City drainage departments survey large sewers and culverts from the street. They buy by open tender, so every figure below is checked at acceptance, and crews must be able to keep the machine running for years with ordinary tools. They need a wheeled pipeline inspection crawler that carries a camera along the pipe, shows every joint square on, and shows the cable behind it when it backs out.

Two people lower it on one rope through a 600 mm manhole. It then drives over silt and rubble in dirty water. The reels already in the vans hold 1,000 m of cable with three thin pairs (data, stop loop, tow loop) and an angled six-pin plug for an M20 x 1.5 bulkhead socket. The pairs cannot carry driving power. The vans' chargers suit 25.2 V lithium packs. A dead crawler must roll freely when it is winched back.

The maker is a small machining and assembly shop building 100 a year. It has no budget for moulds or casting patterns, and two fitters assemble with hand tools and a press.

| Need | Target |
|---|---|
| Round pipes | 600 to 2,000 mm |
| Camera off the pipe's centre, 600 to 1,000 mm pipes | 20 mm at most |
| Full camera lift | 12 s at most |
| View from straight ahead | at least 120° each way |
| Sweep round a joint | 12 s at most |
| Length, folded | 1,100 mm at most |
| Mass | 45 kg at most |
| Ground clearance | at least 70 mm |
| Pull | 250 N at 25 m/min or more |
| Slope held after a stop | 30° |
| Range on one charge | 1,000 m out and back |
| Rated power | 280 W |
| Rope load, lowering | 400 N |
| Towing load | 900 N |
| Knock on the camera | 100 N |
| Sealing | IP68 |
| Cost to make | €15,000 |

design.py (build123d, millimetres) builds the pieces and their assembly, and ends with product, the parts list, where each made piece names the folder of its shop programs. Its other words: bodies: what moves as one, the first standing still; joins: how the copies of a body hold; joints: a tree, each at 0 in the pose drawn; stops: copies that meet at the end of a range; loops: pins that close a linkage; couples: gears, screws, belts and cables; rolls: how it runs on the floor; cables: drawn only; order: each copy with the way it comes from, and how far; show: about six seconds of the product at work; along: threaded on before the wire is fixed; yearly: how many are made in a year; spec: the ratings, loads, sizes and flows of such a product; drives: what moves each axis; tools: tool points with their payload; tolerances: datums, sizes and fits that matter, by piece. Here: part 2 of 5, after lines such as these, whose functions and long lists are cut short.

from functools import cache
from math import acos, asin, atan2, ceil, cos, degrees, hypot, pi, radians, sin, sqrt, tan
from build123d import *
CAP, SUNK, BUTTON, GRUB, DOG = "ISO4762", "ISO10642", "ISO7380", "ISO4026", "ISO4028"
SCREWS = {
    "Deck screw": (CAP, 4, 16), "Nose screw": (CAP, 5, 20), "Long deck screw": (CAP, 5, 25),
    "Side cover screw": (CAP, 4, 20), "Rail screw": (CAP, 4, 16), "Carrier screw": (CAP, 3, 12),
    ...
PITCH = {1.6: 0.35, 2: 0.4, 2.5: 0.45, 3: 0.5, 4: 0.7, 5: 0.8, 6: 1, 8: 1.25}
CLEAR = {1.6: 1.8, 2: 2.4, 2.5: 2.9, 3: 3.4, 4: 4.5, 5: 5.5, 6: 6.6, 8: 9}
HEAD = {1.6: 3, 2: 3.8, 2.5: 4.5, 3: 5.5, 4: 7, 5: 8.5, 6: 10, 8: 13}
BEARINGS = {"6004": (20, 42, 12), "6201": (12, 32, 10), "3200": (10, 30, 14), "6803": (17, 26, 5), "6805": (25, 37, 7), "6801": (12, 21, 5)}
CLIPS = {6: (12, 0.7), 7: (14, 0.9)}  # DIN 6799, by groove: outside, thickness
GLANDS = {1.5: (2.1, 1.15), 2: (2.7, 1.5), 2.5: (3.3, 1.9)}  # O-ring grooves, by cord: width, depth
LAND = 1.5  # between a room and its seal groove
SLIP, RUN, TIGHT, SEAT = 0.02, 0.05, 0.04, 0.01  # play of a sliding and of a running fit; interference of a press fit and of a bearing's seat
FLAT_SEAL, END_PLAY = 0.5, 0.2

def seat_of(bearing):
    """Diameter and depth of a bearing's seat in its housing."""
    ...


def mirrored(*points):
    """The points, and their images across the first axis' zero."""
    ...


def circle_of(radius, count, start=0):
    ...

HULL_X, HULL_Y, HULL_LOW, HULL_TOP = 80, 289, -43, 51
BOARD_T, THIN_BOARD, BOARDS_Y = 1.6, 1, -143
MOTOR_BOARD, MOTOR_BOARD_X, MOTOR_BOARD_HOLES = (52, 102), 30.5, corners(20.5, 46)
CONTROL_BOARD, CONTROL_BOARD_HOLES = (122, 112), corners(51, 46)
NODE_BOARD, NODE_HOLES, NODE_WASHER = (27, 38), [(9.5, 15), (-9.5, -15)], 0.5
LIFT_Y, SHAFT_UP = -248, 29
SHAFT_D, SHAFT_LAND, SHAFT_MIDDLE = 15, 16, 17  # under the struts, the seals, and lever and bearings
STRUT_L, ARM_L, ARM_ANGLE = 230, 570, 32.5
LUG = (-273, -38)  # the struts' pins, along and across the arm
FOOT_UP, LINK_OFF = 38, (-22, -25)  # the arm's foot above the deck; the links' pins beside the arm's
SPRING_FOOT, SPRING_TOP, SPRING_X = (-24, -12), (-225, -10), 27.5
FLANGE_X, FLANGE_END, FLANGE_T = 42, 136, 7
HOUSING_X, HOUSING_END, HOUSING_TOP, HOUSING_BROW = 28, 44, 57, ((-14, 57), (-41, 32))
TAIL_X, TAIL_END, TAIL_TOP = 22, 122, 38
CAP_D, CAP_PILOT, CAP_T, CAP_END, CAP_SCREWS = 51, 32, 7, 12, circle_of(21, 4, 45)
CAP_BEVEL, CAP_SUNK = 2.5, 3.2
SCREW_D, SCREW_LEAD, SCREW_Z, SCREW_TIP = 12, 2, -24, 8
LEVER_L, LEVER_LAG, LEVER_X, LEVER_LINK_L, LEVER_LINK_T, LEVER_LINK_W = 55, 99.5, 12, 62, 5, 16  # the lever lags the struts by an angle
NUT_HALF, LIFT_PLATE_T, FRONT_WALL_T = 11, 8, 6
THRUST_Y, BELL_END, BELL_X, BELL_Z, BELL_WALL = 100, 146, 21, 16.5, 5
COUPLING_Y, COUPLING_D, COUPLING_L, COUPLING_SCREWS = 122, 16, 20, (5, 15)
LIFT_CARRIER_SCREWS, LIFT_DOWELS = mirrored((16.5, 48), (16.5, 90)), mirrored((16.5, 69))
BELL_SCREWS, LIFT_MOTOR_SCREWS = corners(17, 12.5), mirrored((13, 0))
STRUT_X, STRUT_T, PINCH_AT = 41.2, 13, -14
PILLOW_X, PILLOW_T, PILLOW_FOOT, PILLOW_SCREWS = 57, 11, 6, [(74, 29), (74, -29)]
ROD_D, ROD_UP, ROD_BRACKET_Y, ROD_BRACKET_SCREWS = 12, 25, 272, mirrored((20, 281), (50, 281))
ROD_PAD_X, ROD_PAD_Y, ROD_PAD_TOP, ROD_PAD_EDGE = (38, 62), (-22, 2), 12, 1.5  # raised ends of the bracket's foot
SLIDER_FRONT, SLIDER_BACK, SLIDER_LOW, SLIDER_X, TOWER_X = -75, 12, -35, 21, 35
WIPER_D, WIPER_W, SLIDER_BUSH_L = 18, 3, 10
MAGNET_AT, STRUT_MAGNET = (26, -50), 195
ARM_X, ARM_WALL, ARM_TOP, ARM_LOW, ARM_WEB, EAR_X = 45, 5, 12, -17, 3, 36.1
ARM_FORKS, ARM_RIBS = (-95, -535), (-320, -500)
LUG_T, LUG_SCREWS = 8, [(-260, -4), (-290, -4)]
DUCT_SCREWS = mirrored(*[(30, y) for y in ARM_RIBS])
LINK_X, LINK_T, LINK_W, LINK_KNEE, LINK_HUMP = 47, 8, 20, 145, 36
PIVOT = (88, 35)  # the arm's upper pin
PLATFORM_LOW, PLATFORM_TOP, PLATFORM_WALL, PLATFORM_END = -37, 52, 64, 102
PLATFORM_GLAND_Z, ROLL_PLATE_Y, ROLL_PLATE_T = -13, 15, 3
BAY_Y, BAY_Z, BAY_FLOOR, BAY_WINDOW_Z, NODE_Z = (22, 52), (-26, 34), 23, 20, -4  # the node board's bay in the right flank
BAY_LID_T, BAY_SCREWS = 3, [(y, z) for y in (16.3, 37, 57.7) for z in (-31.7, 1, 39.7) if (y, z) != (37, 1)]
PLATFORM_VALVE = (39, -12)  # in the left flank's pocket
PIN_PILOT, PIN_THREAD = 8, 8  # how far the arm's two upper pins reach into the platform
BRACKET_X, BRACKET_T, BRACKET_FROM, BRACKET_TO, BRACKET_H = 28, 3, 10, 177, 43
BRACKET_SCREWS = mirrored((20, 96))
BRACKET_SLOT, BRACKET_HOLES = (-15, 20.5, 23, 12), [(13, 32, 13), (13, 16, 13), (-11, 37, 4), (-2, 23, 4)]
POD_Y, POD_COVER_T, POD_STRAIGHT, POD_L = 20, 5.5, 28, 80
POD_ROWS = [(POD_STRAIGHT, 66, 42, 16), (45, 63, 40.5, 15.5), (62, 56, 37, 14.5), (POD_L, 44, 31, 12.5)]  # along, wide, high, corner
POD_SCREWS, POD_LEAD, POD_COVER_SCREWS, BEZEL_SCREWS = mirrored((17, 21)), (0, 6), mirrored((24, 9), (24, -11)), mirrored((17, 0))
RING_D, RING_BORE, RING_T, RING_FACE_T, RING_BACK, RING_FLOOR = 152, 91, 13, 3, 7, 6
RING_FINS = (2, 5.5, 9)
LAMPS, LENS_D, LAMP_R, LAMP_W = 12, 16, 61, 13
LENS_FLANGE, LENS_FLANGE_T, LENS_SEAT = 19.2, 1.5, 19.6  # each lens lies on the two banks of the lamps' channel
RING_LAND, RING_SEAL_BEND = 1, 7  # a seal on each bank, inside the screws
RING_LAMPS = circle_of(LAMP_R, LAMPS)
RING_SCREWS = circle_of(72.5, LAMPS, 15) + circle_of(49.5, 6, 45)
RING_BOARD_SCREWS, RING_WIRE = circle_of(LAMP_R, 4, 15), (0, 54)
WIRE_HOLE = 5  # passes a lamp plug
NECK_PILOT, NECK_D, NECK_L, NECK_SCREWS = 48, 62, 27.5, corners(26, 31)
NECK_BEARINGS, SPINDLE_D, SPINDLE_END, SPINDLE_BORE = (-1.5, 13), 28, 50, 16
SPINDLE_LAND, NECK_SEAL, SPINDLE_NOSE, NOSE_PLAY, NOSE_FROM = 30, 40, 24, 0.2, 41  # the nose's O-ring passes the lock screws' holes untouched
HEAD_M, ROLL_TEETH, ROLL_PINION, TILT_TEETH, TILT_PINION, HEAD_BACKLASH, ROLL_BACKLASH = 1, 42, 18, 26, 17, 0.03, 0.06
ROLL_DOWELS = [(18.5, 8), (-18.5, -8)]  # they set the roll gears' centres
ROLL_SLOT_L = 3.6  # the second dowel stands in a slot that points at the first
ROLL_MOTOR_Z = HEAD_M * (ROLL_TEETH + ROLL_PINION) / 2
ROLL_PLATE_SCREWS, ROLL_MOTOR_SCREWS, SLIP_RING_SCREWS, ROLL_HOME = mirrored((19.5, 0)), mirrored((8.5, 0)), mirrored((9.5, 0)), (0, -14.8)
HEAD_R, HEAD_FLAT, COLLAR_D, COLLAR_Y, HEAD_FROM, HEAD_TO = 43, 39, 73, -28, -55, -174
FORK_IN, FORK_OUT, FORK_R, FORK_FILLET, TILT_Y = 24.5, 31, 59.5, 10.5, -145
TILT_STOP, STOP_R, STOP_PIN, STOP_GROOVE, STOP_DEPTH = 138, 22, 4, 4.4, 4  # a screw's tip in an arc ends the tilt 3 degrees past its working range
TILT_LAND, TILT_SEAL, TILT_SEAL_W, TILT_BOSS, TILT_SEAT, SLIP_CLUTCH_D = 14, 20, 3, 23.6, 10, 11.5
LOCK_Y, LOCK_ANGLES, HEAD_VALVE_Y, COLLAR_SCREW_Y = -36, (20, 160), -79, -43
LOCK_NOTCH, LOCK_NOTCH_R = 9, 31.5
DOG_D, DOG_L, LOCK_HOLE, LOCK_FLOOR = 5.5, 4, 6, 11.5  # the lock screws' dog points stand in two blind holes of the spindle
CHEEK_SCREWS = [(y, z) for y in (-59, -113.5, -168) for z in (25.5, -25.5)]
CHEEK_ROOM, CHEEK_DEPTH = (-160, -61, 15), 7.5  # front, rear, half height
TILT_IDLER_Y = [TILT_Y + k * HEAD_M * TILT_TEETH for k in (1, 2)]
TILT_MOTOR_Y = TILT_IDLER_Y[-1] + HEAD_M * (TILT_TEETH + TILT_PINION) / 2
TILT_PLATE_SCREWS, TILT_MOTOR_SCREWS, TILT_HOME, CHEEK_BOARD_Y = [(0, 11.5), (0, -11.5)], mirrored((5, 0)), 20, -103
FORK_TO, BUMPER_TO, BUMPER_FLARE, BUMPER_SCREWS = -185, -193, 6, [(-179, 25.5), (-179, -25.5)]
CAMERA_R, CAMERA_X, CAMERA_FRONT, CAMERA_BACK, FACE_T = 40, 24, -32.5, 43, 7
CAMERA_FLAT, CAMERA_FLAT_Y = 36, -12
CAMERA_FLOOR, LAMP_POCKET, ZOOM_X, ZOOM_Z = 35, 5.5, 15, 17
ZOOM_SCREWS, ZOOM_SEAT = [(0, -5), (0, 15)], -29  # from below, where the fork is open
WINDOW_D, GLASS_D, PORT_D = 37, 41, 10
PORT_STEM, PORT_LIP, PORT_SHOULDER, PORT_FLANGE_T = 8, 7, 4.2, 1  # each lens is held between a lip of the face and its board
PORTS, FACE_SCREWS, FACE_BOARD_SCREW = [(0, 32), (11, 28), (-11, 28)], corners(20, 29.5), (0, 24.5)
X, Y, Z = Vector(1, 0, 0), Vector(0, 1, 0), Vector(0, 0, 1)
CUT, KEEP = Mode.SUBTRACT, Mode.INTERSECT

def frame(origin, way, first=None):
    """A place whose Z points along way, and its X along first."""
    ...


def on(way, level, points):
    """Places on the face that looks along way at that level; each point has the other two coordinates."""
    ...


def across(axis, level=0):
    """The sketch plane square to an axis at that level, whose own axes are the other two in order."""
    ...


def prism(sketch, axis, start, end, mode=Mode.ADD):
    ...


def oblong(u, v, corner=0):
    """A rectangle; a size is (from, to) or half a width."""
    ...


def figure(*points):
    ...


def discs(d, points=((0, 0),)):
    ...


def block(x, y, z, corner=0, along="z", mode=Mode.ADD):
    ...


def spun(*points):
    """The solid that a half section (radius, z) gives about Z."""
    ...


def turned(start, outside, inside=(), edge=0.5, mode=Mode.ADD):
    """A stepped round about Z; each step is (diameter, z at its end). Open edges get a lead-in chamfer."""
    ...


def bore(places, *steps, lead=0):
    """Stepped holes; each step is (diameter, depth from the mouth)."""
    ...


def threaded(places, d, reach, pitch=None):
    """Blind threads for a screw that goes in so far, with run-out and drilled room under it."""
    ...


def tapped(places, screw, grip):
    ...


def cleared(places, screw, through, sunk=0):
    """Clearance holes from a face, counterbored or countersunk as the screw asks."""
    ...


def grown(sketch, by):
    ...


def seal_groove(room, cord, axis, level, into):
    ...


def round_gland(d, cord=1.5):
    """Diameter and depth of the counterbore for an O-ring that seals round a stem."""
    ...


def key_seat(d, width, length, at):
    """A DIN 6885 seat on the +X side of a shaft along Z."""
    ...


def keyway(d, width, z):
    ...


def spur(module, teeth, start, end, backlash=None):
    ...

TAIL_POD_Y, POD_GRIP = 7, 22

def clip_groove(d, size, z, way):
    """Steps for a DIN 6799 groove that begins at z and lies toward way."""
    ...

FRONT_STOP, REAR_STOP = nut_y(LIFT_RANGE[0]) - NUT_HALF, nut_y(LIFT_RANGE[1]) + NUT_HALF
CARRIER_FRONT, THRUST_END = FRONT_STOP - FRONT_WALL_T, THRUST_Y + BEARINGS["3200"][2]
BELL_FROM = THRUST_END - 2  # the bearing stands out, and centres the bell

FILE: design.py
@cache
def make_lift_carrier():
    axis = [(0, SCREW_Z)]
    with BuildPart() as p:
        block(BELL_X, (CARRIER_FRONT, BELL_FROM), (-LIFT_PLATE_T, 0))
        block(NUT_HALF, (CARRIER_FRONT, REAR_STOP), (SCREW_Z + NUT_HALF + 0.1, 0))  # the rib keeps the nut from turning
        block(NUT_HALF, (CARRIER_FRONT, FRONT_STOP), (SCREW_Z - 9, 0))
        block(BELL_X, (REAR_STOP, BELL_FROM), (SCREW_Z - BELL_Z - 1, 0))
        fillet([e for e in p.edges().filter_by(Axis.Z) if abs(abs(e.center().X) - NUT_HALF) + abs(e.center().Y - REAR_STOP) < 0.01], 6.2)
        bore(on(Y, BELL_FROM, axis), (seat_of("3200")[0], BELL_FROM - THRUST_Y), (22, BELL_FROM - THRUST_Y + 0.5), (SCREW_D + 2, BELL_FROM - REAR_STOP), lead=0.4)
        bore(on(-Y, CARRIER_FRONT, axis), (SCREW_TIP + 2, FRONT_WALL_T), lead=0.3)
        tapped(on(Y, BELL_FROM, [(x, SCREW_Z + z) for x, z in BELL_SCREWS]), "Motor bell screw", BELL_END - BELL_FROM)
        cleared(on(Z, 0, LIFT_CARRIER_SCREWS), "Lift carrier screw", LIFT_PLATE_T)
        bore(on(Z, 0, LIFT_DOWELS), (4.05, LIFT_PLATE_T), lead=0.3)
    return p.part


@cache
def make_motor_bell():
    long = BELL_END - BELL_FROM
    front = lambda points: on(-Y, 0, points)
    with BuildPart() as p:
        block(BELL_X, (0, long), BELL_Z, 2, "y")
        bore(front([(0, 0)]), (BEARINGS["3200"][1] + SLIP, THRUST_END - BELL_FROM), (25, long - BELL_WALL), (20, long), lead=0.3)
        bore(front(LIFT_MOTOR_SCREWS), (6.5, long - BELL_WALL), (CLEAR[3], long))
        cleared(front(BELL_SCREWS), "Motor bell screw", long)
        bore(on(-Z, -BELL_Z, [(0, COUPLING_Y + y - BELL_FROM) for y in COUPLING_SCREWS]), (6, BELL_Z - 10))  # ways in for the coupling's screws
    return p.part


LEVER_EYE = circle_of(LEVER_L, 1, -LEVER_LAG)
LEVER_LINK_X = LEVER_X + 1.1
LEVER_CLIP = LEVER_LINK_X + LEVER_LINK_T + 0.1


@cache
def make_lift_lever():
    half = LEVER_X - END_PLAY / 2
    with BuildSketch() as side:
        Circle(15)
        with Locations(*LEVER_EYE):
            Circle(9)
        Polygon(*[Vector(along, s * wide).rotate(Axis.Z, -LEVER_LAG) for along, wide, s in ((0, 13, -1), (LEVER_L, 8, -1), (LEVER_L, 8, 1), (0, 13, 1))], align=None)
        fillet(side.vertices(), 7)
    with BuildPart() as p:
        prism(side.sketch, "z", 0.5 - half, half - 0.5)
        prism(discs(19.8) + discs(15, LEVER_EYE), "z", -half, half)  # noses for the bearings' inner rings and the links' bushes
        bore(on(Z, half, [(0, 0)]), (SHAFT_MIDDLE + SLIP, 2 * half))
        bore(on(Z, half, LEVER_EYE), (8, 2 * half), lead=0.3)
        keyway(SHAFT_MIDDLE, 5, LEVER_X)
    return p.part


@cache
def make_lever_link():
    with BuildPart() as p:
        with BuildSketch() as side:
            SlotCenterPoint((LEVER_LINK_L / 2, 0), (0, 0), LEVER_LINK_W)
        prism(side.sketch, "z", 0, LEVER_LINK_T)
        bore(on(Z, LEVER_LINK_T, [(0, 0), (LEVER_LINK_L, 0)]), (10, LEVER_LINK_T))
    return p.part


SHAFT_STEPS = [(SHAFT_MIDDLE, LEVER_X + BEARINGS["6803"][2] + 1), (SHAFT_LAND, HOUSING_X + CAP_END + 0.8), (SHAFT_D, PILLOW_X - 1.1), (12 - RUN, PILLOW_X + PILLOW_T - 2)]


@cache
def make_cross_shaft():
    other_half = [(d, -end) for (d, _), (_, end) in zip(SHAFT_STEPS[1:], SHAFT_STEPS)][::-1]
    with BuildPart() as p:
        turned(-SHAFT_STEPS[-1][1], other_half + SHAFT_STEPS, edge=0.2)
        key_seat(SHAFT_MIDDLE, 5, 22, 0)
        for s in (1, -1):
            key_seat(SHAFT_D, 5, 12, s * (STRUT_X + STRUT_T / 2))
    return p.part


@cache
def make_shaft_cap():
    seat, wide = seat_of("6803")
    with BuildPart() as p:
        turned(LEVER_X + 0.5 - HOUSING_X, [(CAP_PILOT - RUN, 0), (CAP_D, CAP_T), (33, CAP_END)],
               [(seat, LEVER_X + wide - HOUSING_X), (23.5, CAP_END - 7), (26, CAP_END)], edge=0.4)
        add(spun((CAP_D / 2 - CAP_BEVEL, CAP_T), (CAP_D / 2, CAP_T - CAP_BEVEL), (CAP_D / 2, CAP_T)), mode=CUT)
        cleared(on(Z, CAP_T, CAP_SCREWS), "Shaft cap screw", CAP_T, CAP_SUNK)
    return p.part


@cache
def make_strut():
    hub, tip = 12.5, 8.5
    with BuildPart() as p:
        with BuildSketch() as side:
            Polygon((-21, -hub), (15, -hub), (STRUT_L, -tip), (STRUT_L, tip), (15, hub), (-21, hub), align=None)
            chamfer(side.vertices().group_by(Axis.X)[0], 2)
            add(discs(2 * tip, [(STRUT_L, 0)]))
        prism(side.sketch, "z", -STRUT_T / 2, STRUT_T / 2)
        bore(on(Z, STRUT_T / 2, [(0, 0)]), (SHAFT_D + SLIP, STRUT_T), lead=0.3)
        bore(on(Z, STRUT_T / 2, [(STRUT_L, 0)]), (10, STRUT_T), lead=0.3)
        keyway(SHAFT_D, 5, STRUT_T)
        block((-25, 0), 0.75, STRUT_T, mode=CUT)  # slit of the pinch clamp
        cleared(on(Y, hub, [(PINCH_AT, 0)]), "Pinch screw", hub, 5)
        bore(on(-Y, -hub, [(PINCH_AT, 0)]), (5, hub))
        bore(on(-Y, -hub, [(STRUT_MAGNET, 0)]), (8.05, hub + 1))  # for the lower limit's magnet
    return p.part


@cache
def make_bearing_block():
    half = PILLOW_SCREWS[0][1] + 6
    with BuildPart() as p:
        with BuildSketch() as side:
            Polygon((-half, 0), (half, 0), (half, PILLOW_FOOT), (0, 58), (-half, PILLOW_FOOT), align=None)
            fillet(side.vertices().sort_by(Axis.Y)[-1], 16)
        prism(side.sketch, "x", PILLOW_X, PILLOW_X + PILLOW_T)
        block((PILLOW_X, HULL_X), half, (0, PILLOW_FOOT))
        bore(on(-X, PILLOW_X, [(0, SHAFT_UP)]), (14, PILLOW_T - 1.5), lead=0.3)
        cleared(on(Z, PILLOW_FOOT, PILLOW_SCREWS), "Long deck screw", PILLOW_FOOT)
    return p.part


# ---------------------------------------------------------------- slider, arm, links
ROD_FROM = LIFT_Y + TAIL_END
ROD_L = HULL_Y - 1 - ROD_FROM


@cache
def make_guide_rod():
    with BuildPart() as p:
        turned(-12, [(8, -2.5), (6.2, 0), (ROD_D - SLIP, ROD_L)], edge=0.8)
        for s in (1, -1):  # spanner flats
            block((s * 5, s * ROD_D), ROD_D, (5, 13), mode=CUT)
    return p.part


@cache
def make_rod_bracket():
    end = HULL_Y - ROD_BRACKET_Y - 2
    with BuildPart() as p:
        with BuildSketch() as foot:
            add(oblong(62, (-27, end), 4))
            add(oblong(38, (-40, 0), 6), mode=CUT)
        prism(foot.sketch, "z", 0, FLANGE_T)
        for s in (1, -1):
            block(tuple(s * x for x in ROD_PAD_X), ROD_PAD_Y, (0, ROD_PAD_TOP), 3)
        chamfer(p.edges().group_by(Axis.Z)[-1], ROD_PAD_EDGE)
        prism(oblong(12, (0, ROD_UP)) + discs(24, [(0, ROD_UP)]), "y", 0, end)
        bore(on(-Y, 0, [(0, ROD_UP)]), (ROD_D, end), lead=0.5)
        bore(on(Z, ROD_UP + 12, [(0, end / 2)]), (5, 12))
        cleared(on(Z, FLANGE_T, [(x, y - ROD_BRACKET_Y) for x, y in ROD_BRACKET_SCREWS]), "Long deck screw", FLANGE_T)
    return p.part


ROD_BELOW = ROD_UP - FOOT_UP


@cache
def make_slider():
    ledge = -19
    with BuildSketch() as body:
        add(figure((SLIDER_FRONT, SLIDER_LOW), (0, SLIDER_LOW), (0, SLIDER_BACK), (-22, SLIDER_BACK), (-48, 32), (SLIDER_FRONT + 8, 32), (SLIDER_FRONT, 24)))
        fillet([v for v in body.vertices() if v.X == -22], 11)
        add(oblong(SLIDER_BACK, (SLIDER_LOW, 0)) + discs(2 * SLIDER_BACK))
    with BuildSketch() as tower:
        add(oblong((SLIDER_FRONT + 5, 0), (SLIDER_LOW, ledge)) + oblong(SLIDER_BACK, (SLIDER_LOW, 0)) + discs(2 * SLIDER_BACK))
        fillet([v for v in tower.vertices() if (v.X, v.Y) == (-SLIDER_BACK, ledge)], 4.2)
    with BuildPart() as p:
        prism(body.sketch, "x", -SLIDER_X, SLIDER_X)
        prism(tower.sketch, "x", -TOWER_X, TOWER_X)
        for d, at in ((10, (0, 0)), (8, LINK_OFF)):
            bore(on(X, TOWER_X, [at]), (d, 2 * TOWER_X), lead=0.3)
        for s in (1, -1):
            threaded(on(X * s, s * SLIDER_X, [SPRING_FOOT]), 6, 8)
        seats = (WIPER_D, WIPER_W), (ROD_D + 2, WIPER_W + SLIDER_BUSH_L)  # a wiper before each bush
        bore(on(-Y, SLIDER_FRONT, [(0, ROD_BELOW)]), *seats, (ROD_D + 0.5, SLIDER_BACK - SLIDER_FRONT), lead=0.3)
        bore(on(Y, SLIDER_BACK, [(0, ROD_BELOW)]), *seats, lead=0.3)
        bore(on(-Z, SLIDER_LOW, [MAGNET_AT]), (4.05, 2))
        block(SLIDER_X - 4, (SLIDER_FRONT + 9, -18), (-2, 32), 6.5, mode=CUT)
    return p.part


@cache
def make_arm():
    inner, web = ARM_X - ARM_WALL, ARM_TOP - ARM_WEB
    with BuildSketch() as channel:
        add(oblong(inner, (ARM_FORKS[0] + 12, ARM_RIBS[0] + 5), 6.5))
        add(oblong(inner, (ARM_RIBS[0] - 5, ARM_RIBS[1] + 5), 6.5))
        add(oblong(inner, (ARM_RIBS[1] - 5, ARM_FORKS[1] - 12), 6.5))
        add(oblong((-24, -10), (ARM_RIBS[0] + 15, ARM_RIBS[1] - 15)))
        add(oblong(SLIDER_X, (SPRING_TOP[0] - 7, SPRING_TOP[0] + 7), 1), mode=CUT)
    with BuildPart() as p:
        with BuildSketch() as side:
            add(figure((0, ARM_TOP), (-ARM_L, ARM_TOP), (-ARM_L, -ARM_TOP), (40 - ARM_L, ARM_LOW), (-40, ARM_LOW), (0, -ARM_TOP)))
            add(discs(2 * ARM_TOP, [(0, 0), (-ARM_L, 0)]))
        prism(side.sketch, "x", -ARM_X, ARM_X)
        block(EAR_X, (ARM_FORKS[0], 30), 20, 6.5, mode=CUT)
        block(EAR_X, (ARM_FORKS[1], -ARM_L - 30), 20, 6.5, mode=CUT)
        prism(channel.sketch, "z", ARM_LOW, web, CUT)
        for s in (1, -1):
            side = lambda points: on(X * s, s * ARM_X, points)
            bore(side([(0, 0), (-ARM_L, 0)]), (12, ARM_X - EAR_X))
            cleared(side(LUG_SCREWS), "Lug screw", ARM_WALL)
            bore(side([SPRING_TOP]), (10.5, ARM_WALL))  # way in for the spring's pin
            threaded(on(X * s, s * SLIDER_X, [SPRING_TOP]), 6, 8)
        tapped(on(-Z, ARM_LOW, DUCT_SCREWS), "Duct cover screw", 1.5)
    return p.part


@cache
def make_arm_lug():
    with BuildPart() as p:
        with BuildSketch() as side:
            add(figure((-252, ARM_TOP - ARM_WEB), (-302, ARM_TOP - ARM_WEB), (-302, ARM_LOW + 2), (LUG[0] - 7, LUG[1] - 7), (LUG[0] + 9, LUG[1] - 4), (-252, ARM_LOW + 2)))
            add(discs(20, [LUG]))
        prism(side.sketch, "z", -LUG_T / 2, LUG_T / 2)
        bore(on(Z, LUG_T / 2, [LUG]), (8, LUG_T), lead=0.3)
        bore(on(Z, LUG_T / 2, LUG_SCREWS), (5, LUG_T))
    return p.part


@cache
def make_duct_cover():
    with BuildPart() as p:
        block(ARM_X - 1, (ARM_RIBS[0] + 6, ARM_RIBS[1] - 6), (0, 1.5), 3)
        cleared(on(Z, 1.5, DUCT_SCREWS), "Duct cover screw", 1.5)
    return p.part


@cache
def make_link():
    with BuildPart() as p:
        with BuildSketch() as side:
            with BuildLine():
                FilletPolyline((0, 0), (-LINK_KNEE, LINK_HUMP), (LINK_KNEE - ARM_L, LINK_HUMP), (-ARM_L, 0), radius=30)
                offset(amount=LINK_W / 2)
            make_face()
        prism(side.sketch, "z", 0, LINK_T)
        bore(on(Z, LINK_T, [(0, 0), (-ARM_L, 0)]), (10, LINK_T))
    return p.part


def pin_with_clips(d, size, half):
    with BuildPart() as p:
        turned(-half - 3, [*clip_groove(d - SLIP, size, -half, -1), *clip_groove(d - SLIP, size, half, 1), (d - SLIP, half + 3)])
    return p.part


ARM_CLIP, LINK_CLIP, STRUT_CLIP = ARM_X + 0.2, LINK_X + LINK_T + 1.1, ARM_X - ARM_WALL - LUG_T - 0.1
STRUT_HEAD = STRUT_X + STRUT_T + 0.1


@cache
def make_arm_pin():
    return pin_with_clips(10, 7, ARM_CLIP)


@cache
def make_link_pin():
    return pin_with_clips(8, 6, LINK_CLIP)


@cache
def make_lever_pin():
    return pin_with_clips(8, 6, LEVER_CLIP)


@cache
def make_platform_pin():
    """One of two stubs, for the roll motor lies between them."""
    clip = ARM_CLIP - TOWER_X
    with BuildPart() as p:
        turned(-PIN_PILOT - PIN_THREAD, [(6, -PIN_PILOT - 2), (4.6, -PIN_PILOT), *clip_groove(10 - SLIP, 7, clip, 1), (10 - SLIP, clip + 3)], edge=0.4)
        block(6, 0.75, (clip + 2, clip + 4), mode=CUT)
    return p.part


@cache
def make_strut_pin():
    with BuildPart() as p:
        turned(STRUT_CLIP - 3, [*clip_groove(8 - SLIP, 6, STRUT_CLIP, -1), (8 - SLIP, STRUT_HEAD), (13, STRUT_HEAD + 3)])
    return p.part


@cache
def make_spring_pin():
    with BuildPart() as p:
        turned(-8, [(6, -2), (4.6, 0), (7 - RUN, 12.6), (10, 14.6)], edge=0.4)
        block(6, 0.75, (13.4, 15), mode=CUT)
    return p.part


@cache
def make_link_spacer():
    with BuildPart() as p:
        turned(0, [(12, LINK_X - 1.1 - TOWER_X)], [(8.1, LINK_X - 1.1 - TOWER_X)], edge=0)
        chamfer(p.edges().filter_by(GeomType.CIRCLE).group_by(SortBy.RADIUS)[-1], 0.3)
    return p.part


# ---------------------------------------------------------------- platform, pods, light ring
def keyhole(top):
    with BuildSketch() as s:
        Circle(NECK_PILOT / 2)
        add(oblong(15, (0, top)))
        fillet([v for v in s.vertices() if v.Y > 5], 5.5)
    return s.sketch


LINK_PIVOT = (PIVOT[0] + LINK_OFF[0], PIVOT[1] + LINK_OFF[1])
ROLL_LEDGE, BAY_TOP = ROLL_PLATE_Y + ROLL_PLATE_T, RING_WIRE[1] + 3.5
ROLL_MOTOR_L, ROLL_MOTOR_BORE, FLANK_POCKET = 68, 25, ((BAY_Y[0], 56), (PLATFORM_LOW + 5, 38))


def bay():
    return oblong(BAY_Y, BAY_Z, 5.5)

@cache
def make_platform():
    with BuildPart() as p:
        prism(figure((0, PLATFORM_LOW), (PLATFORM_WALL, PLATFORM_LOW), (PLATFORM_WALL, -2), (74, -2), (PLATFORM_END, 26),
                     (PLATFORM_END, PLATFORM_TOP), (8, PLATFORM_TOP), (8, BAY_TOP + 5), (0, BAY_TOP + 5)), "x", -TOWER_X, TOWER_X)
        # Rooms for the roll drive and the ring's wires
        prism(keyhole(BAY_TOP), "y", 0, 5, CUT)
        prism(keyhole(44), "y", 0, ROLL_LEDGE, CUT)
        block(15, (0, PLATFORM_WALL - 6), (-21, 44), 5.5, "y", CUT)
        seal_groove(keyhole(BAY_TOP), 1.5, "y", 0, 1)
        tapped(on(-Y, ROLL_LEDGE, ROLL_PLATE_SCREWS), "Roll plate screw", ROLL_PLATE_T)
        bore(on(-Y, ROLL_LEDGE, ROLL_DOWELS), (3, 6), lead=0.3)
        tapped(on(-Y, 0, NECK_SCREWS), "Neck screw", RING_BACK + 4)
        bore(on(Y, PLATFORM_WALL, [(0, PLATFORM_GLAND_Z)]), (12, 6))
        bore(on(-Y, 0, [(0, ROLL_MOTOR_Z)]), (ROLL_MOTOR_BORE, ROLL_LEDGE + ROLL_MOTOR_L + 3))
        # Both flanks are hollowed 4 behind the roll drive's round room: the left one open, the right one under a sealed lid
        block((BAY_FLOOR, TOWER_X), *FLANK_POCKET, 8.5, "x", CUT)
        prism(bay(), "x", -TOWER_X, -BAY_FLOOR, CUT)
        block((-TOWER_X, -10), BAY_Y, (BAY_WINDOW_Z, BAY_Z[1]), 5.5, "x", CUT)
        bore(on(X, BAY_FLOOR, [PLATFORM_VALVE]), (8, BAY_FLOOR - 15))
        seal_groove(bay(), 1.5, "x", -TOWER_X, 1)
        tapped(on(-X, -TOWER_X, BAY_SCREWS), "Bay lid screw", BAY_LID_T)
        tapped(on(-X, -BAY_FLOOR, [(sum(BAY_Y) / 2 - y, NODE_Z + z) for y, z in NODE_HOLES]), "Node screw", BOARD_T + NODE_WASHER)
        bore(on(X, TOWER_X, [LINK_PIVOT]), (8, 2 * TOWER_X), lead=0.3)
        for s in (1, -1):
            bore(on(X * s, s * TOWER_X, [PIVOT]), (10, PIN_PILOT), lead=0.3)
            threaded(on(X * s, s * (TOWER_X - PIN_PILOT), [PIVOT]), 6, PIN_THREAD)
        top = lambda points: on(Z, PLATFORM_TOP, points)
        tapped(top([(x, POD_Y + y) for x, y in POD_SCREWS]), "Pod screw", POD_GRIP + BRACKET_T)
        tapped(top(BRACKET_SCREWS), "Bracket screw", BRACKET_T)
        bore(top([(0, POD_Y + POD_LEAD[1])]), (6, 8), lead=0.3)
    return p.part


@cache
def make_bay_lid():
    with BuildPart() as p:
        prism(oblong((BAY_Y[0] - 10, BAY_Y[1] + 10), (BAY_Z[0] - 10, BAY_Z[1] + 10), 4) - discs(13, [LINK_PIVOT]), "z", 0, BAY_LID_T)
        cleared(on(Z, BAY_LID_T, BAY_SCREWS), "Bay lid screw", BAY_LID_T)
    return p.part


@cache
def make_slotted_bracket():
    t = BRACKET_T
    with BuildPart() as p:
        with BuildSketch(Plane.YZ) as side:
            Polygon((BRACKET_FROM, 0), (BRACKET_TO, 0), (BRACKET_TO, BRACKET_H), (BRACKET_TO - t, BRACKET_H), (BRACKET_TO - t, t), (BRACKET_FROM, t), align=None)
            fillet([v for v in side.vertices() if v.X == BRACKET_TO and v.Y == 0], 2 * t)
            fillet([v for v in side.vertices() if v.X == BRACKET_TO - t and v.Y == t], t)
        extrude(amount=BRACKET_X, both=True)
        fillet(p.edges().filter_by(Axis.Y).group_by(Axis.Z)[-1], 9)
        with BuildSketch(across("y", BRACKET_TO)):
            with Locations(BRACKET_SLOT[:2]):
                SlotOverall(*BRACKET_SLOT[2:], rotation=90)
            for x, z, d in BRACKET_HOLES:
                add(discs(d, [(x, z)]))
        extrude(amount=t, mode=CUT)
        cleared(on(Z, t, BRACKET_SCREWS + [(x, POD_Y + y) for x, y in POD_SCREWS]), "Bracket screw", t)
        bore(on(Z, t, [(0, POD_Y + POD_LEAD[1])]), (7, t))
    return p.part


def pod_section(row):
    _, wide, high, corner = row
    with BuildSketch() as s:
        with BuildLine():
            side = [(k * wide / 2, 0.28 * high) for k in (1, -1)]
            ThreePointArc(side[0], (0, high / 2), side[1])
            Polyline(side[1], (-wide / 2, -high / 2), (wide / 2, -high / 2), side[0])
        make_face()
        fillet(s.vertices(), corner)
    return s.sketch


def pod_room():
    return oblong(19, 13, 6.5)


POD_Z = POD_ROWS[0][2] / 2
POD_CAMERA, POD_RING = 42, 1.7  # camera and glass; the O-ring behind them, which keeps the camera from turning


@cache
def make_pod():
    with BuildPart() as p:
        prism(pod_section(POD_ROWS[0]), "y", 0, POD_STRAIGHT)
        loft([across("y", row[0]) * pod_section(row) for row in POD_ROWS])
        prism(pod_room(), "y", 0, 12, CUT)
        bore(on(Y, POD_L, [(0, 0)]), (24, POD_CAMERA + POD_RING), (20, POD_L))
        tapped(on(-Y, 0, POD_COVER_SCREWS), "Pod cover screw", 3 + FLAT_SEAL)
        tapped(on(Y, POD_L, BEZEL_SCREWS), "Bezel screw", 3)
        cleared(on(Z, POD_Z, POD_SCREWS), "Pod screw", 2 * POD_Z, 2 * POD_Z - POD_GRIP)
        bore(on(-Z, -POD_Z, [POD_LEAD]), round_gland(6), (6, 8))
    return p.part


@cache
def make_pod_cover():
    with BuildPart() as p:
        prism(pod_section(POD_ROWS[0]), "z", 0, POD_COVER_T)
        fillet(p.edges().group_by(Axis.Z)[-1], 4)
        cleared(on(Z, POD_COVER_T, POD_COVER_SCREWS), "Pod cover screw", POD_COVER_T, POD_COVER_T - 3)
    return p.part


@cache
def make_pod_gasket():
    with BuildPart() as p:
        prism(pod_section(POD_ROWS[0]) - pod_room(), "z", 0, FLAT_SEAL)
        cleared(on(Z, FLAT_SEAL, POD_COVER_SCREWS), "Pod cover screw", FLAT_SEAL)
    return p.part


@cache
def make_pod_bezel():
    with BuildPart() as p:
        prism(pod_section(POD_ROWS[-1]), "z", 0, 3)
        bore(on(Z, 3, [(0, 0)]), (20, 3), lead=1.5)
        cleared(on(Z, 3, BEZEL_SCREWS), "Bezel screw", 3)
    return p.part


def lens_bank(way, land):
    """The area within a line that winds round the lenses' seats, so far beyond the outer (1) or the inner (-1) bank of the lamps' channel."""
    radius = LAMP_R + way * (LAMP_W / 2 + land)
    with BuildSketch() as s:
        Circle(radius)
        add(discs(LENS_SEAT + 2 * land, RING_LAMPS), mode=Mode.ADD if way > 0 else CUT)
        fillet([v for v in s.vertices() if abs(hypot(v.X, v.Y) - radius) < 0.01], RING_SEAL_BEND - land)
    return s.sketch


@cache
def make_ring_body():
    fins = [step for z in RING_FINS for step in ((RING_D, z), (RING_D - 3, z + 1.5))]
    with BuildPart() as p:
        turned(0, [*fins, (RING_D, RING_T)], [(NECK_PILOT, RING_BACK - GLANDS[1.5][1]), (NECK_PILOT + 2 * GLANDS[1.5][0], RING_BACK), (RING_BORE, RING_T)], edge=0.3)
        # The lamps' channel, the lenses' seats, the cords' grooves and the way for the lead
        prism(discs(2 * LAMP_R + LAMP_W) - discs(2 * LAMP_R - LAMP_W), "z", RING_FLOOR, RING_T, CUT)
        prism(discs(LENS_SEAT, RING_LAMPS), "z", RING_T - LENS_FLANGE_T, RING_T, CUT)
        for way in (1, -1):
            outer, inner = [lens_bank(way, land) for land in (RING_LAND + GLANDS[1.5][0], RING_LAND)[::way]]
            prism(outer - inner, "z", RING_T - GLANDS[1.5][1], RING_T, CUT)
        block(2.6, (RING_WIRE[1] - 2.6, LAMP_R), (RING_FLOOR, RING_T), 2.55, mode=CUT)
        bore(on(Z, RING_FLOOR, [RING_WIRE]), (WIRE_HOLE, RING_FLOOR))
        tapped(on(Z, RING_T, RING_SCREWS), "Ring screw", RING_FACE_T)
        tapped(on(Z, RING_FLOOR, RING_BOARD_SCREWS), "Lamp board screw", BOARD_T)
        cleared(on(Z, RING_BACK, NECK_SCREWS), "Neck screw", RING_BACK)
    return p.part


@cache
def make_ring_face():
    with BuildPart() as p:
        prism(discs(RING_D) - discs(RING_BORE), "z", 0, RING_FACE_T)
        bore(on(-Z, 0, RING_LAMPS), round_gland(LENS_D), (LENS_D, RING_FACE_T))  # an O-ring seals round each lens
        cleared(on(Z, RING_FACE_T, RING_SCREWS), "Ring screw", RING_FACE_T)
    return p.part


@cache
def make_neck():
    seat, wide = seat_of("6805")
    with BuildPart() as p:
        turned(NECK_BEARINGS[0], [(NECK_PILOT - RUN, RING_BACK), (RING_BORE - 1, RING_BACK + 4), (NECK_D, NECK_L)],
               [(seat, NECK_BEARINGS[0] + wide), (33.5, NECK_BEARINGS[1]), (seat, NECK_L - 7), (NECK_SEAL, NECK_L)], edge=0.4)
        cleared(on(Z, RING_BACK + 4, NECK_SCREWS), "Neck screw", 4)
    return p.part


SPINDLE_BACK, SPINDLE_RING, ROLL_SCREW_Z, ROLL_KEY_Z = -13.5, 45.5, -10.5, -8.3
CIRCLIP_GROOVE, CIRCLIP_T = 23.9, 1.2  # DIN 471 25x1.2, behind the rear bearing: it takes a pull on the head
CIRCLIP_Z = NECK_BEARINGS[0] - CIRCLIP_T - 0.1
LOCK_HOLES = [Rot(0, 0, angle) * frame((SPINDLE_D / 2, 0, -LOCK_Y), X) for angle in LOCK_ANGLES]


@cache
def make_spindle():
    width, depth = GLANDS[1.5]
    with BuildPart() as p:
        turned(SPINDLE_BACK, [(25, CIRCLIP_Z), (CIRCLIP_GROOVE, NECK_BEARINGS[0]), (25, NECK_L - 7.5), (SPINDLE_D, NECK_L - 7), (SPINDLE_LAND, NECK_L + 0.2),
                              (SPINDLE_D - SLIP, NOSE_FROM), (SPINDLE_NOSE - NOSE_PLAY, SPINDLE_RING - width / 2), (SPINDLE_NOSE - 2 * depth, SPINDLE_RING + width / 2),
                              (SPINDLE_NOSE - NOSE_PLAY, SPINDLE_END)], [(SPINDLE_BORE, SPINDLE_END)], edge=0.4)
        key_seat(25, 4, 8, ROLL_KEY_Z)
        block(8, (12, 15), (ROLL_SCREW_Z - 2.2, ROLL_SCREW_Z + 2.2), mode=CUT)
        bore(LOCK_HOLES, (LOCK_HOLE, SPINDLE_D / 2 - LOCK_FLOOR))
    return p.part


ROLL_TEETH_Z = (-7.5, -2.5)


@cache
def make_roll_gear():
    with BuildPart() as p:
        spur(HEAD_M, ROLL_TEETH, *ROLL_TEETH_Z, ROLL_BACKLASH)
        turned(SPINDLE_BACK, [(34, ROLL_TEETH_Z[1])], edge=0)
        bore(on(Z, ROLL_TEETH_Z[1], [(0, 0)]), (35, ROLL_TEETH_Z[1] - CIRCLIP_Z))  # room for the circlip
        bore(on(Z, CIRCLIP_Z, [(0, 0)]), (25 + SLIP, CIRCLIP_Z - SPINDLE_BACK), lead=0.3)
        keyway(25, 4, (SPINDLE_BACK, CIRCLIP_Z))
        bore(on(Y, 17, [(0, ROLL_SCREW_Z)]), (3, 7))
        bore(on(-Z, SPINDLE_BACK, [ROLL_HOME]), (3.05, 2))
    return p.part


@cache
def make_roll_pinion():
    with BuildPart() as p:
        spur(HEAD_M, ROLL_PINION, *ROLL_TEETH_Z, ROLL_BACKLASH)
        bore(on(-Z, ROLL_TEETH_Z[0], [(0, 0)]), (SLIP_CLUTCH_D, ROLL_TEETH_Z[1] - ROLL_TEETH_Z[0]), lead=0.3)
    return p.part


@cache
def make_roll_hub():
    """It carries the roll pinion on a slip clutch, which spares the motor when the head is knocked."""
    start, end = ROLL_TEETH_Z
    with BuildPart() as p:
        turned(SPINDLE_BACK, [(14, start - 0.7), (12, start), (TILT_SEAT, end)], edge=0.3)
        bore(on(-Z, SPINDLE_BACK, [(0, 0)]), (4 + SLIP, end - SPINDLE_BACK), lead=0.3)
        bore(on(X, 7, [(0, ROLL_SCREW_Z)]), (3, 7))
    return p.part


ROLL_PLATE_LEAD = (-10.5, 39.5)


def dowel_slot():
    (x, y), (slot_x, slot_y) = ROLL_DOWELS
    with BuildSketch() as s, Locations((slot_x, slot_y)):
        SlotOverall(ROLL_SLOT_L, 3 + SLIP, rotation=degrees(atan2(y - slot_y, x - slot_x)))
    return s.sketch


@cache
def make_roll_plate():
    with BuildPart() as p:
        prism(grown(keyhole(44), -0.3), "z", 0, ROLL_PLATE_T)
        prism(dowel_slot(), "z", 0, ROLL_PLATE_T, CUT)
        chamfer(p.faces().sort_by(Axis.Z)[0].inner_wires()[0].edges(), 0.3)
        front = lambda points: on(Z, ROLL_PLATE_T, points)
        bore(front([(0, 0)]), (12.5, ROLL_PLATE_T))
        bore(front([(0, ROLL_MOTOR_Z)]), (10, ROLL_PLATE_T))
        bore(front([ROLL_PLATE_LEAD]), (WIRE_HOLE, ROLL_PLATE_T))
        bore(front([ROLL_HOME]), (4.05, ROLL_PLATE_T))
        bore(front(SLIP_RING_SCREWS), (2, ROLL_PLATE_T))
        bore(on(-Z, 0, ROLL_DOWELS[:1]), (3 + SLIP, ROLL_PLATE_T), lead=0.3)
        cleared(front([(x, ROLL_MOTOR_Z + z) for x, z in ROLL_MOTOR_SCREWS]), "Small motor screw", ROLL_PLATE_T)
        cleared(front(ROLL_PLATE_SCREWS), "Roll plate screw", ROLL_PLATE_T)
    return p.part


# ---------------------------------------------------------------- head
def cheek_room():
    return oblong(CHEEK_ROOM[:2], CHEEK_ROOM[2], 5)


def tilt_plate_outline():
    return oblong(9, 14.5, 4)


SOCKET_FLOOR, SOCKET_D = -66, 18
TILT_SEAL_X = FORK_IN + 0.5
TILT_BEARING = TILT_SEAL_X + TILT_SEAL_W
BOSS_X = TILT_BEARING + BEARINGS["6801"][2]
HEAD_BLANK = [(0, FORK_TO), (HEAD_R, FORK_TO), (HEAD_R, HEAD_FROM), (COLLAR_D / 2, HEAD_FROM), (COLLAR_D / 2, COLLAR_Y - 1), (COLLAR_D / 2 - 1, COLLAR_Y),
              (SPINDLE_D / 2 + 1, COLLAR_Y), (SPINDLE_D / 2, COLLAR_Y - 1), (SPINDLE_D / 2, -NOSE_FROM - 0.5),
              (SPINDLE_NOSE / 2 + 0.6, -NOSE_FROM - 0.5), (SPINDLE_NOSE / 2, -NOSE_FROM - 2), (SPINDLE_NOSE / 2, -SPINDLE_END), (SOCKET_D / 2, -SPINDLE_END), (SOCKET_D / 2, SOCKET_FLOOR), (0, SOCKET_FLOOR)]
LOCK_PLACES = [Rot(0, -angle, 0) * frame((LOCK_NOTCH_R, LOCK_Y, 0), X, Y) for angle in LOCK_ANGLES]
CHEEK_POSTS = [(CHEEK_BOARD_Y + y, z) for z, y in NODE_HOLES]


@cache
def make_head_body():
    seat, wide = seat_of("6801")
    with BuildPart() as swing:  # the room that the camera sweeps
        block(FORK_IN, (TILT_Y + FORK_R, TILT_Y - 100), FORK_R, FORK_R - 0.01, "x")
        fillet(swing.edges().filter_by(Axis.X, reverse=True), FORK_FILLET)
    with BuildPart() as p:
        add(Rot(-90, 0, 0) * spun(*HEAD_BLANK))
        for s in (1, -1):
            block((s * FORK_OUT, s * HEAD_R), (HEAD_FROM, FORK_TO), HEAD_R, mode=CUT)
            block(HEAD_R, (HEAD_FROM, FORK_TO), (s * HEAD_FLAT, s * HEAD_R), mode=CUT)
        add(swing.part, mode=CUT)
        for s in (1, -1):
            side = lambda points: on(X * s, s * FORK_OUT, points)
            seal_groove(cheek_room(), 1.5, "x", s * FORK_OUT, -s)
            prism(discs(TILT_BOSS, [(TILT_Y, 0)]), "x", s * FORK_OUT, s * BOSS_X)
            bore(on(X * s, s * BOSS_X, [(TILT_Y, 0)]), (seat, wide), (TILT_SEAL, wide + TILT_SEAL_W), (18, BOSS_X - FORK_IN), lead=0.3)
            tapped(side(CHEEK_SCREWS + BUMPER_SCREWS), "Cheek screw", 1.5)
        bore(on(-X, -COLLAR_D / 2, [(COLLAR_SCREW_Y, 0)]), (6.5, 0.5))
        tapped(on(-X, 0.5 - COLLAR_D / 2, [(COLLAR_SCREW_Y, 0)]), "Collar screw", 0)
        with BuildSketch(*LOCK_PLACES):  # the lock screws lie in notches that open to the rear
            SlotCenterPoint((LOCK_NOTCH, 0), (0, 0), LOCK_NOTCH)
        extrude(amount=COLLAR_D / 2 - LOCK_NOTCH_R, mode=CUT)
        # Lock screws, stop screw, motor bore and wire room
        bore(on(X, FORK_OUT, [(TILT_Y, STOP_R)]), (STOP_PIN, FORK_OUT - FORK_IN))
        bore(LOCK_PLACES, (8, LOCK_NOTCH_R - 12))
        prism(Pos(TILT_MOTOR_Y, 0) * grown(tilt_plate_outline(), 0.1), "x", FORK_OUT - 2, FORK_OUT, CUT)
        bore(on(X, FORK_OUT, [(TILT_MOTOR_Y, 0)]), (16.5, 2 * FORK_OUT))
        block((-FORK_OUT, -1), (-82, CHEEK_ROOM[1]), 14, 5.5, "x", CUT)
        tapped(on(X, FORK_OUT - 2, [(TILT_MOTOR_Y + y, z) for y, z in TILT_PLATE_SCREWS]), "Small motor screw", 2)
        bore(on(X, FORK_OUT, [(y, 0) for y in TILT_IDLER_Y]), (4, 4.5))
        tapped(on(-X, -FORK_OUT, CHEEK_POSTS), "Node screw", BOARD_T + NODE_WASHER)
        bore(on(-X, -FORK_OUT, [(TILT_Y + TILT_HOME, 0)]), (4.05, 4.5))
        bore(on(Z, HEAD_FLAT, [(0, HEAD_VALVE_Y)]), (8, 12), (6.75, 14.2), (4, HEAD_FLAT))
    return p.part


CHEEK_SEAT = FORK_OUT + 1.5


@cache
def make_cheek_cover():
    with BuildPart() as p:
        prism(discs(2 * HEAD_R) & oblong((FORK_OUT, HEAD_R + 1), 29.3), "y", HEAD_TO, HEAD_FROM)
        prism(cheek_room(), "x", FORK_OUT, FORK_OUT + CHEEK_DEPTH, CUT)
        cleared(on(X, HEAD_R, CHEEK_SCREWS), "Cheek screw", HEAD_R - FORK_OUT, HEAD_R - CHEEK_SEAT)
    return p.part


@cache
def make_bumper():
    with BuildPart() as p:
        prism(discs(2 * HEAD_R), "y", BUMPER_TO, HEAD_TO)
        fillet(p.edges().filter_by(GeomType.CIRCLE).sort_by(Axis.Y)[0], 8)
        prism(figure((FORK_OUT, HEAD_TO), (FORK_OUT, FORK_TO), (FORK_IN, FORK_TO), (FORK_IN, FORK_TO - 1), (FORK_IN + BUMPER_FLARE, BUMPER_TO - 1),
                     (HEAD_R + 1, BUMPER_TO - 1), (HEAD_R + 1, HEAD_TO)), "z", -HEAD_R, HEAD_R, KEEP)
        cleared(on(X, HEAD_R, BUMPER_SCREWS), "Bumper screw", HEAD_R - FORK_OUT, HEAD_R - CHEEK_SEAT)
        bore(on(-X, FORK_IN, [(FORK_TO - 4, 0)]), (3.5, 4.5))
    return p.part


def camera_section():
    return discs(2 * CAMERA_R) & oblong(CAMERA_X, CAMERA_R + 1)


def lamp_room():
    with BuildSketch() as s:
        add(discs(2 * CAMERA_R - 5) & oblong(16.5, CAMERA_R))
        fillet([v for v in s.vertices() if abs(v.X) > 16], 3.5)
    return s.sketch


def zoom_room():
    return oblong(ZOOM_X + 3, (-ZOOM_Z, ZOOM_Z + 2.5), 6.5)


STOP_ARC = TILT_STOP - degrees((STOP_GROOVE - STOP_PIN) / 2 / STOP_R)
CAMERA_BLANK = [(0, CAMERA_FRONT), (CAMERA_R, CAMERA_FRONT), (CAMERA_R, 22), (26, CAMERA_BACK), (0, CAMERA_BACK)]


@cache
def make_camera_housing():
    with BuildSketch() as arc:
        SlotArc(CenterArc((0, 0), STOP_R, 90 - STOP_ARC, 2 * STOP_ARC, mode=Mode.PRIVATE), STOP_GROOVE)
    with BuildPart() as p:
        add(Rot(-90, 0, 0) * spun(*CAMERA_BLANK))
        block(CAMERA_X, CAMERA_BACK + 1, CAMERA_R + 1, mode=KEEP)
        prism(zoom_room(), "y", CAMERA_FRONT, CAMERA_FLOOR, CUT)
        prism(lamp_room(), "y", CAMERA_FRONT, CAMERA_FRONT + LAMP_POCKET, CUT)
        for s in (1, -1):
            bore(on(X * s, s * CAMERA_X, [(0, 0)]), (10, 6), lead=0.3)
            block(CAMERA_X, (CAMERA_FLAT_Y, CAMERA_BACK), (s * CAMERA_FLAT, s * CAMERA_R), mode=CUT)
        prism(arc.sketch, "x", CAMERA_X, CAMERA_X - STOP_DEPTH, CUT)
        bore(on(-X, -CAMERA_X, [(TILT_HOME, 0)]), (4.05, 2))
        tapped(on(-Y, CAMERA_FRONT, FACE_SCREWS), "Face screw", FACE_T - 2.2 + FLAT_SEAL)
        tapped(on(-Y, CAMERA_FRONT + LAMP_POCKET, [(0, s * FACE_BOARD_SCREW[1]) for s in (1, -1)]), "Lamp board screw", THIN_BOARD)
        bore(on(-Z, -CAMERA_FLAT, ZOOM_SCREWS), (5.5, CAMERA_FLAT + ZOOM_SEAT), (CLEAR[2], CAMERA_FLAT - ZOOM_Z))  # screws on sealing washers
    return p.part


FACE_PORTS = PORTS + [(x, -z) for x, z in PORTS]
PORT_GLAND, PORT_GLAND_L = round_gland(PORT_STEM)


@cache
def make_camera_face():
    with BuildPart() as p:
        prism(camera_section(), "z", 0, FACE_T)
        bore(on(Z, FACE_T, [(0, 0)]), (WINDOW_D, FACE_T), lead=3.6)
        bore(on(-Z, 0, [(0, 0)]), (GLASS_D + 0.2, 3))
        bore(on(Z, FACE_T, FACE_PORTS), (PORT_D, 2), lead=0.3)
        bore(on(-Z, 0, FACE_PORTS), (PORT_GLAND, PORT_FLANGE_T + PORT_GLAND_L), (PORT_STEM, PORT_SHOULDER), (PORT_LIP, FACE_T), lead=0.3)
        cleared(on(Z, FACE_T, FACE_SCREWS), "Face screw", FACE_T, 2.2)
    return p.part


@cache
def make_face_gasket():
    with BuildPart() as p:
        prism(camera_section() - lamp_room() - zoom_room(), "z", 0, FLAT_SEAL)
        cleared(on(Z, FLAT_SEAL, FACE_SCREWS), "Face screw", FLAT_SEAL)
    return p.part


TILT_GEAR_X, TILT_GEAR_W, SLIP_CLUTCH_X, SLIP_CLUTCH_W = FORK_OUT + 0.5, CHEEK_DEPTH - 1, BOSS_X + 0.2, 5
TRUNNION = [(10 + TIGHT, CAMERA_X), (TILT_LAND, TILT_BEARING)]
TRUNNION_END = SLIP_CLUTCH_X + SLIP_CLUTCH_W


# A puller screws into each trunnion, and draws it with its seal and bearing
@cache
def make_drive_trunnion():
    with BuildPart() as p:
        turned(CAMERA_X - 6, [*TRUNNION, (12, SLIP_CLUTCH_X), (TILT_SEAT, TRUNNION_END)], edge=0.3)
        threaded(on(Z, TRUNNION_END, [(0, 0)]), 5, 7)
    return p.part


@cache
def make_wire_trunnion():
    with BuildPart() as p:
        turned(CAMERA_X - 6, [*TRUNNION, (12, BOSS_X)], [(8 - PITCH[8], BOSS_X - 7), (8, BOSS_X)], edge=0.3)
    return p.part


@cache
def make_tilt_gear():
    with BuildPart() as p:
        spur(HEAD_M, TILT_TEETH, 0, SLIP_CLUTCH_W)
        bore(on(Z, SLIP_CLUTCH_W, [(0, 0)]), (SLIP_CLUTCH_D, SLIP_CLUTCH_W), lead=0.3)
    return p.part


@cache
def make_tilt_idler():
    with BuildPart() as p:
        spur(HEAD_M, TILT_TEETH, 0, TILT_GEAR_W)
        turned(-0.4, [(8, TILT_GEAR_W + 0.4)], edge=0)
        bore(on(Z, TILT_GEAR_W + 0.4, [(0, 0)]), (4 + RUN, TILT_GEAR_W + 0.8), lead=0.3)
    return p.part


def tilt_shaft_hole():
    """For a 3 mm shaft with a flat."""
    return discs(3 + RUN) & oblong((-2, 1 + SLIP), 2)


@cache
def make_tilt_pinion():
    with BuildPart() as p:
        spur(HEAD_M, TILT_PINION, 0, TILT_GEAR_W)
        prism(tilt_shaft_hole(), "z", 0, TILT_GEAR_W, CUT)
    return p.part


@cache
def make_tilt_plate():
    with BuildPart() as p:
        prism(tilt_plate_outline(), "z", 0, 2)
        bore(on(Z, 2, [(0, 0)]), (4, 2))
        cleared(on(Z, 2, TILT_PLATE_SCREWS + TILT_MOTOR_SCREWS), "Small motor screw", 2)
    return p.part


# ---------------------------------------------------------------- circuit boards
def bare_board(outline, thickness, holes, d):
    with BuildPart() as p:
        prism(outline - discs(d, holes), "z", 0, thickness)
    return p.part


@cache
def make_control_board():
    return bare_board(oblong(CONTROL_BOARD[0] / 2, CONTROL_BOARD[1] / 2, 3), BOARD_T, CONTROL_BOARD_HOLES, 3.2)


@cache
def make_motor_board():
    return bare_board(oblong(MOTOR_BOARD[0] / 2, MOTOR_BOARD[1] / 2, 3), BOARD_T, MOTOR_BOARD_HOLES, 3.2)


@cache
def make_node_board():
    return bare_board(oblong(NODE_BOARD[0] / 2, NODE_BOARD[1] / 2, 4.5), BOARD_T, NODE_HOLES, 2.2)


@cache
def make_ring_board():
    return bare_board(discs(2 * LAMP_R + LAMP_W - 1) - discs(2 * LAMP_R - LAMP_W + 1) - discs(WIRE_HOLE + 1, [RING_WIRE]), BOARD_T, RING_BOARD_SCREWS, 2.2)


@cache
def make_face_board():
    return bare_board(grown(lamp_room(), -0.3) & oblong(CAMERA_X, (20, CAMERA_R)), THIN_BOARD, [FACE_BOARD_SCREW], 2.2)


# ---------------------------------------------------------------- bought parts
def hexagon(flats, start, end, mode=Mode.ADD):
    with BuildSketch() as s:
        RegularPolygon(flats / 2, 6, major_radius=False)
    prism(s.sketch, "z", start, end, mode)


@cache
def standard_screw(kind, d, length):
    r, tip = d / 2, 0.6 * PITCH[d]
    dog = [(0, -length), (DOG_D / 2 - 0.3, -length), (DOG_D / 2, 0.3 - length), (DOG_D / 2, DOG_L - length), (r - tip, DOG_L - length), (r, DOG_L + tip - length)]
    shank = dog if kind == DOG else [(0, -length), (r - tip, -length), (r, tip - length)]
    head = {CAP: [(r, 0), (HEAD[d] / 2, 0), (HEAD[d] / 2, 0.9 * d), (HEAD[d] / 2 - 0.1 * d, d), (0, d)],
            SUNK: [(r, -0.62 * d), (1.12 * d, 0), (0, 0)],
            BUTTON: [(r, 0), (0.95 * d, 0), (0.95 * d, 0.1 * d), (0.75 * d, 0.37 * d), (0.42 * d, 0.55 * d), (0, 0.55 * d)],
            GRUB: [(r, 0), (0, 0)], DOG: [(r, 0), (0, 0)]}[kind]
    with BuildPart() as p:
        add(spun(*shank, *head))
        hexagon({CAP: 0.8, GRUB: 0.5, DOG: 0.5}.get(kind, 0.62) * d, head[-1][1] - 0.45 * d, head[-1][1], CUT)
    return p.part


def make_screw(name):
    return standard_screw(*SCREWS[name])


@cache
def make_round(start, outside, inside=(), edge=0):
    """Rings, bushes, washers, dowels, glass and other plain round parts."""
    with BuildPart() as p:
        turned(start, outside, inside, edge)
    return p.part


def make_ring(inside, outside, wide, edge=0):
    return make_round(0, ((outside, wide),), ((inside, wide),) if inside else (), edge)


def make_bearing_ring(size, outer):
    inside, outside, wide = BEARINGS[size]
    race = round(inside + 0.32 * (outside - inside), 1)
    return make_ring(race + 0.4, outside, wide, 0.3) if outer else make_ring(inside, race, wide, 0.3)


def make_flange_bush(d, length, flange):
    return make_round(-1, ((flange, 0), (d + 2, length - 1)), ((d + RUN, length - 1),))


@cache
def make_lip_seal(shaft, outside):
    with BuildPart() as p:
        add(spun((shaft / 2, 1), (shaft / 2 + 1, 0), (shaft / 2 + 2, 0), (shaft / 2 + 2, 4.5), (outside / 2 - 1.5, 4.5), (outside / 2 - 1.5, 0),
                 (outside / 2, 0), (outside / 2, 7), (shaft / 2 + 0.5, 7), (shaft / 2 + 0.5, 2)))
    return p.part


@cache
def make_twin_seal(shaft, outside, wide):
    """Two lips, back to back: one keeps the water out, the other the gas in."""
    r, rim, deep = shaft / 2, outside / 2, 0.35 * wide
    half = [(r + 0.5, wide / 2), (r, wide / 7), (r + 0.6, 0), (r + 1.2, 0), (r + 1.2, deep), (rim - 1, deep), (rim - 1, 0), (rim, 0)]
    with BuildPart() as p:
        add(spun(*half, *[(x, wide - z) for x, z in half[:0:-1]]))
    return p.part


@cache
def make_o_ring(inside, cord):
    with BuildPart() as p:
        Torus((inside + cord) / 2, cord / 2)
    return p.part


def cord_round(area, cord):
    path = area.face().outer_wire()
    with BuildPart() as p:
        with BuildSketch(Plane(origin=path @ 0, z_dir=path % 0)):
            Circle(cord / 2)
        sweep(path=path)
    return p.part


def seal_cord(room, cord):
    """An O-ring laid round a room, in the middle of its groove."""
    return cord_round(grown(room, LAND + GLANDS[cord][0] / 2), cord)


def make_ring_seal(way):
    return cord_round(lens_bank(way, RING_LAND + GLANDS[1.5][0] / 2), 1.5)


@cache
def make_key(width, length):
    with BuildPart() as p:
        with BuildSketch():
            SlotOverall(length, width)
        extrude(amount=width)
    return p.part


@cache
def make_clip(size):
    outside, thick = CLIPS[size]
    with BuildPart() as p:
        prism(discs(outside) - discs(size) - oblong((0, outside), 0.42 * size), "z", 0, thick)
    return p.part


@cache
def make_circlip():
    lugs = mirrored((3.2, 14.2))
    with BuildPart() as p:
        prism(discs(28.4, [(0, -0.7)]) + discs(4.4, lugs) - discs(CIRCLIP_GROOVE) - discs(2, lugs) - oblong(1.2, (0, 17)), "z", 0, CIRCLIP_T)
    return p.part


@cache
def make_nut(d, flats, high, dome=0):
    with BuildPart() as p:
        hexagon(flats, 0, high)
        if dome:
            turned(high, [(9.5, dome - 4.75)], edge=0)
            with Locations((0, 0, dome - 4.75)):
                Sphere(4.75)
        bore(on(-Z, 0, [(0, 0)]), (d, dome - 4.8 if dome else high))
    return p.part


@cache
def make_spacer(d, flats, length, stud):
    with BuildPart() as p:
        hexagon(flats, 0, length)
        turned(-stud, [(d, 0)], edge=0)
        bore(on(Z, length, [(0, 0)]), (d, min(length - 1, 7)))
    return p.part
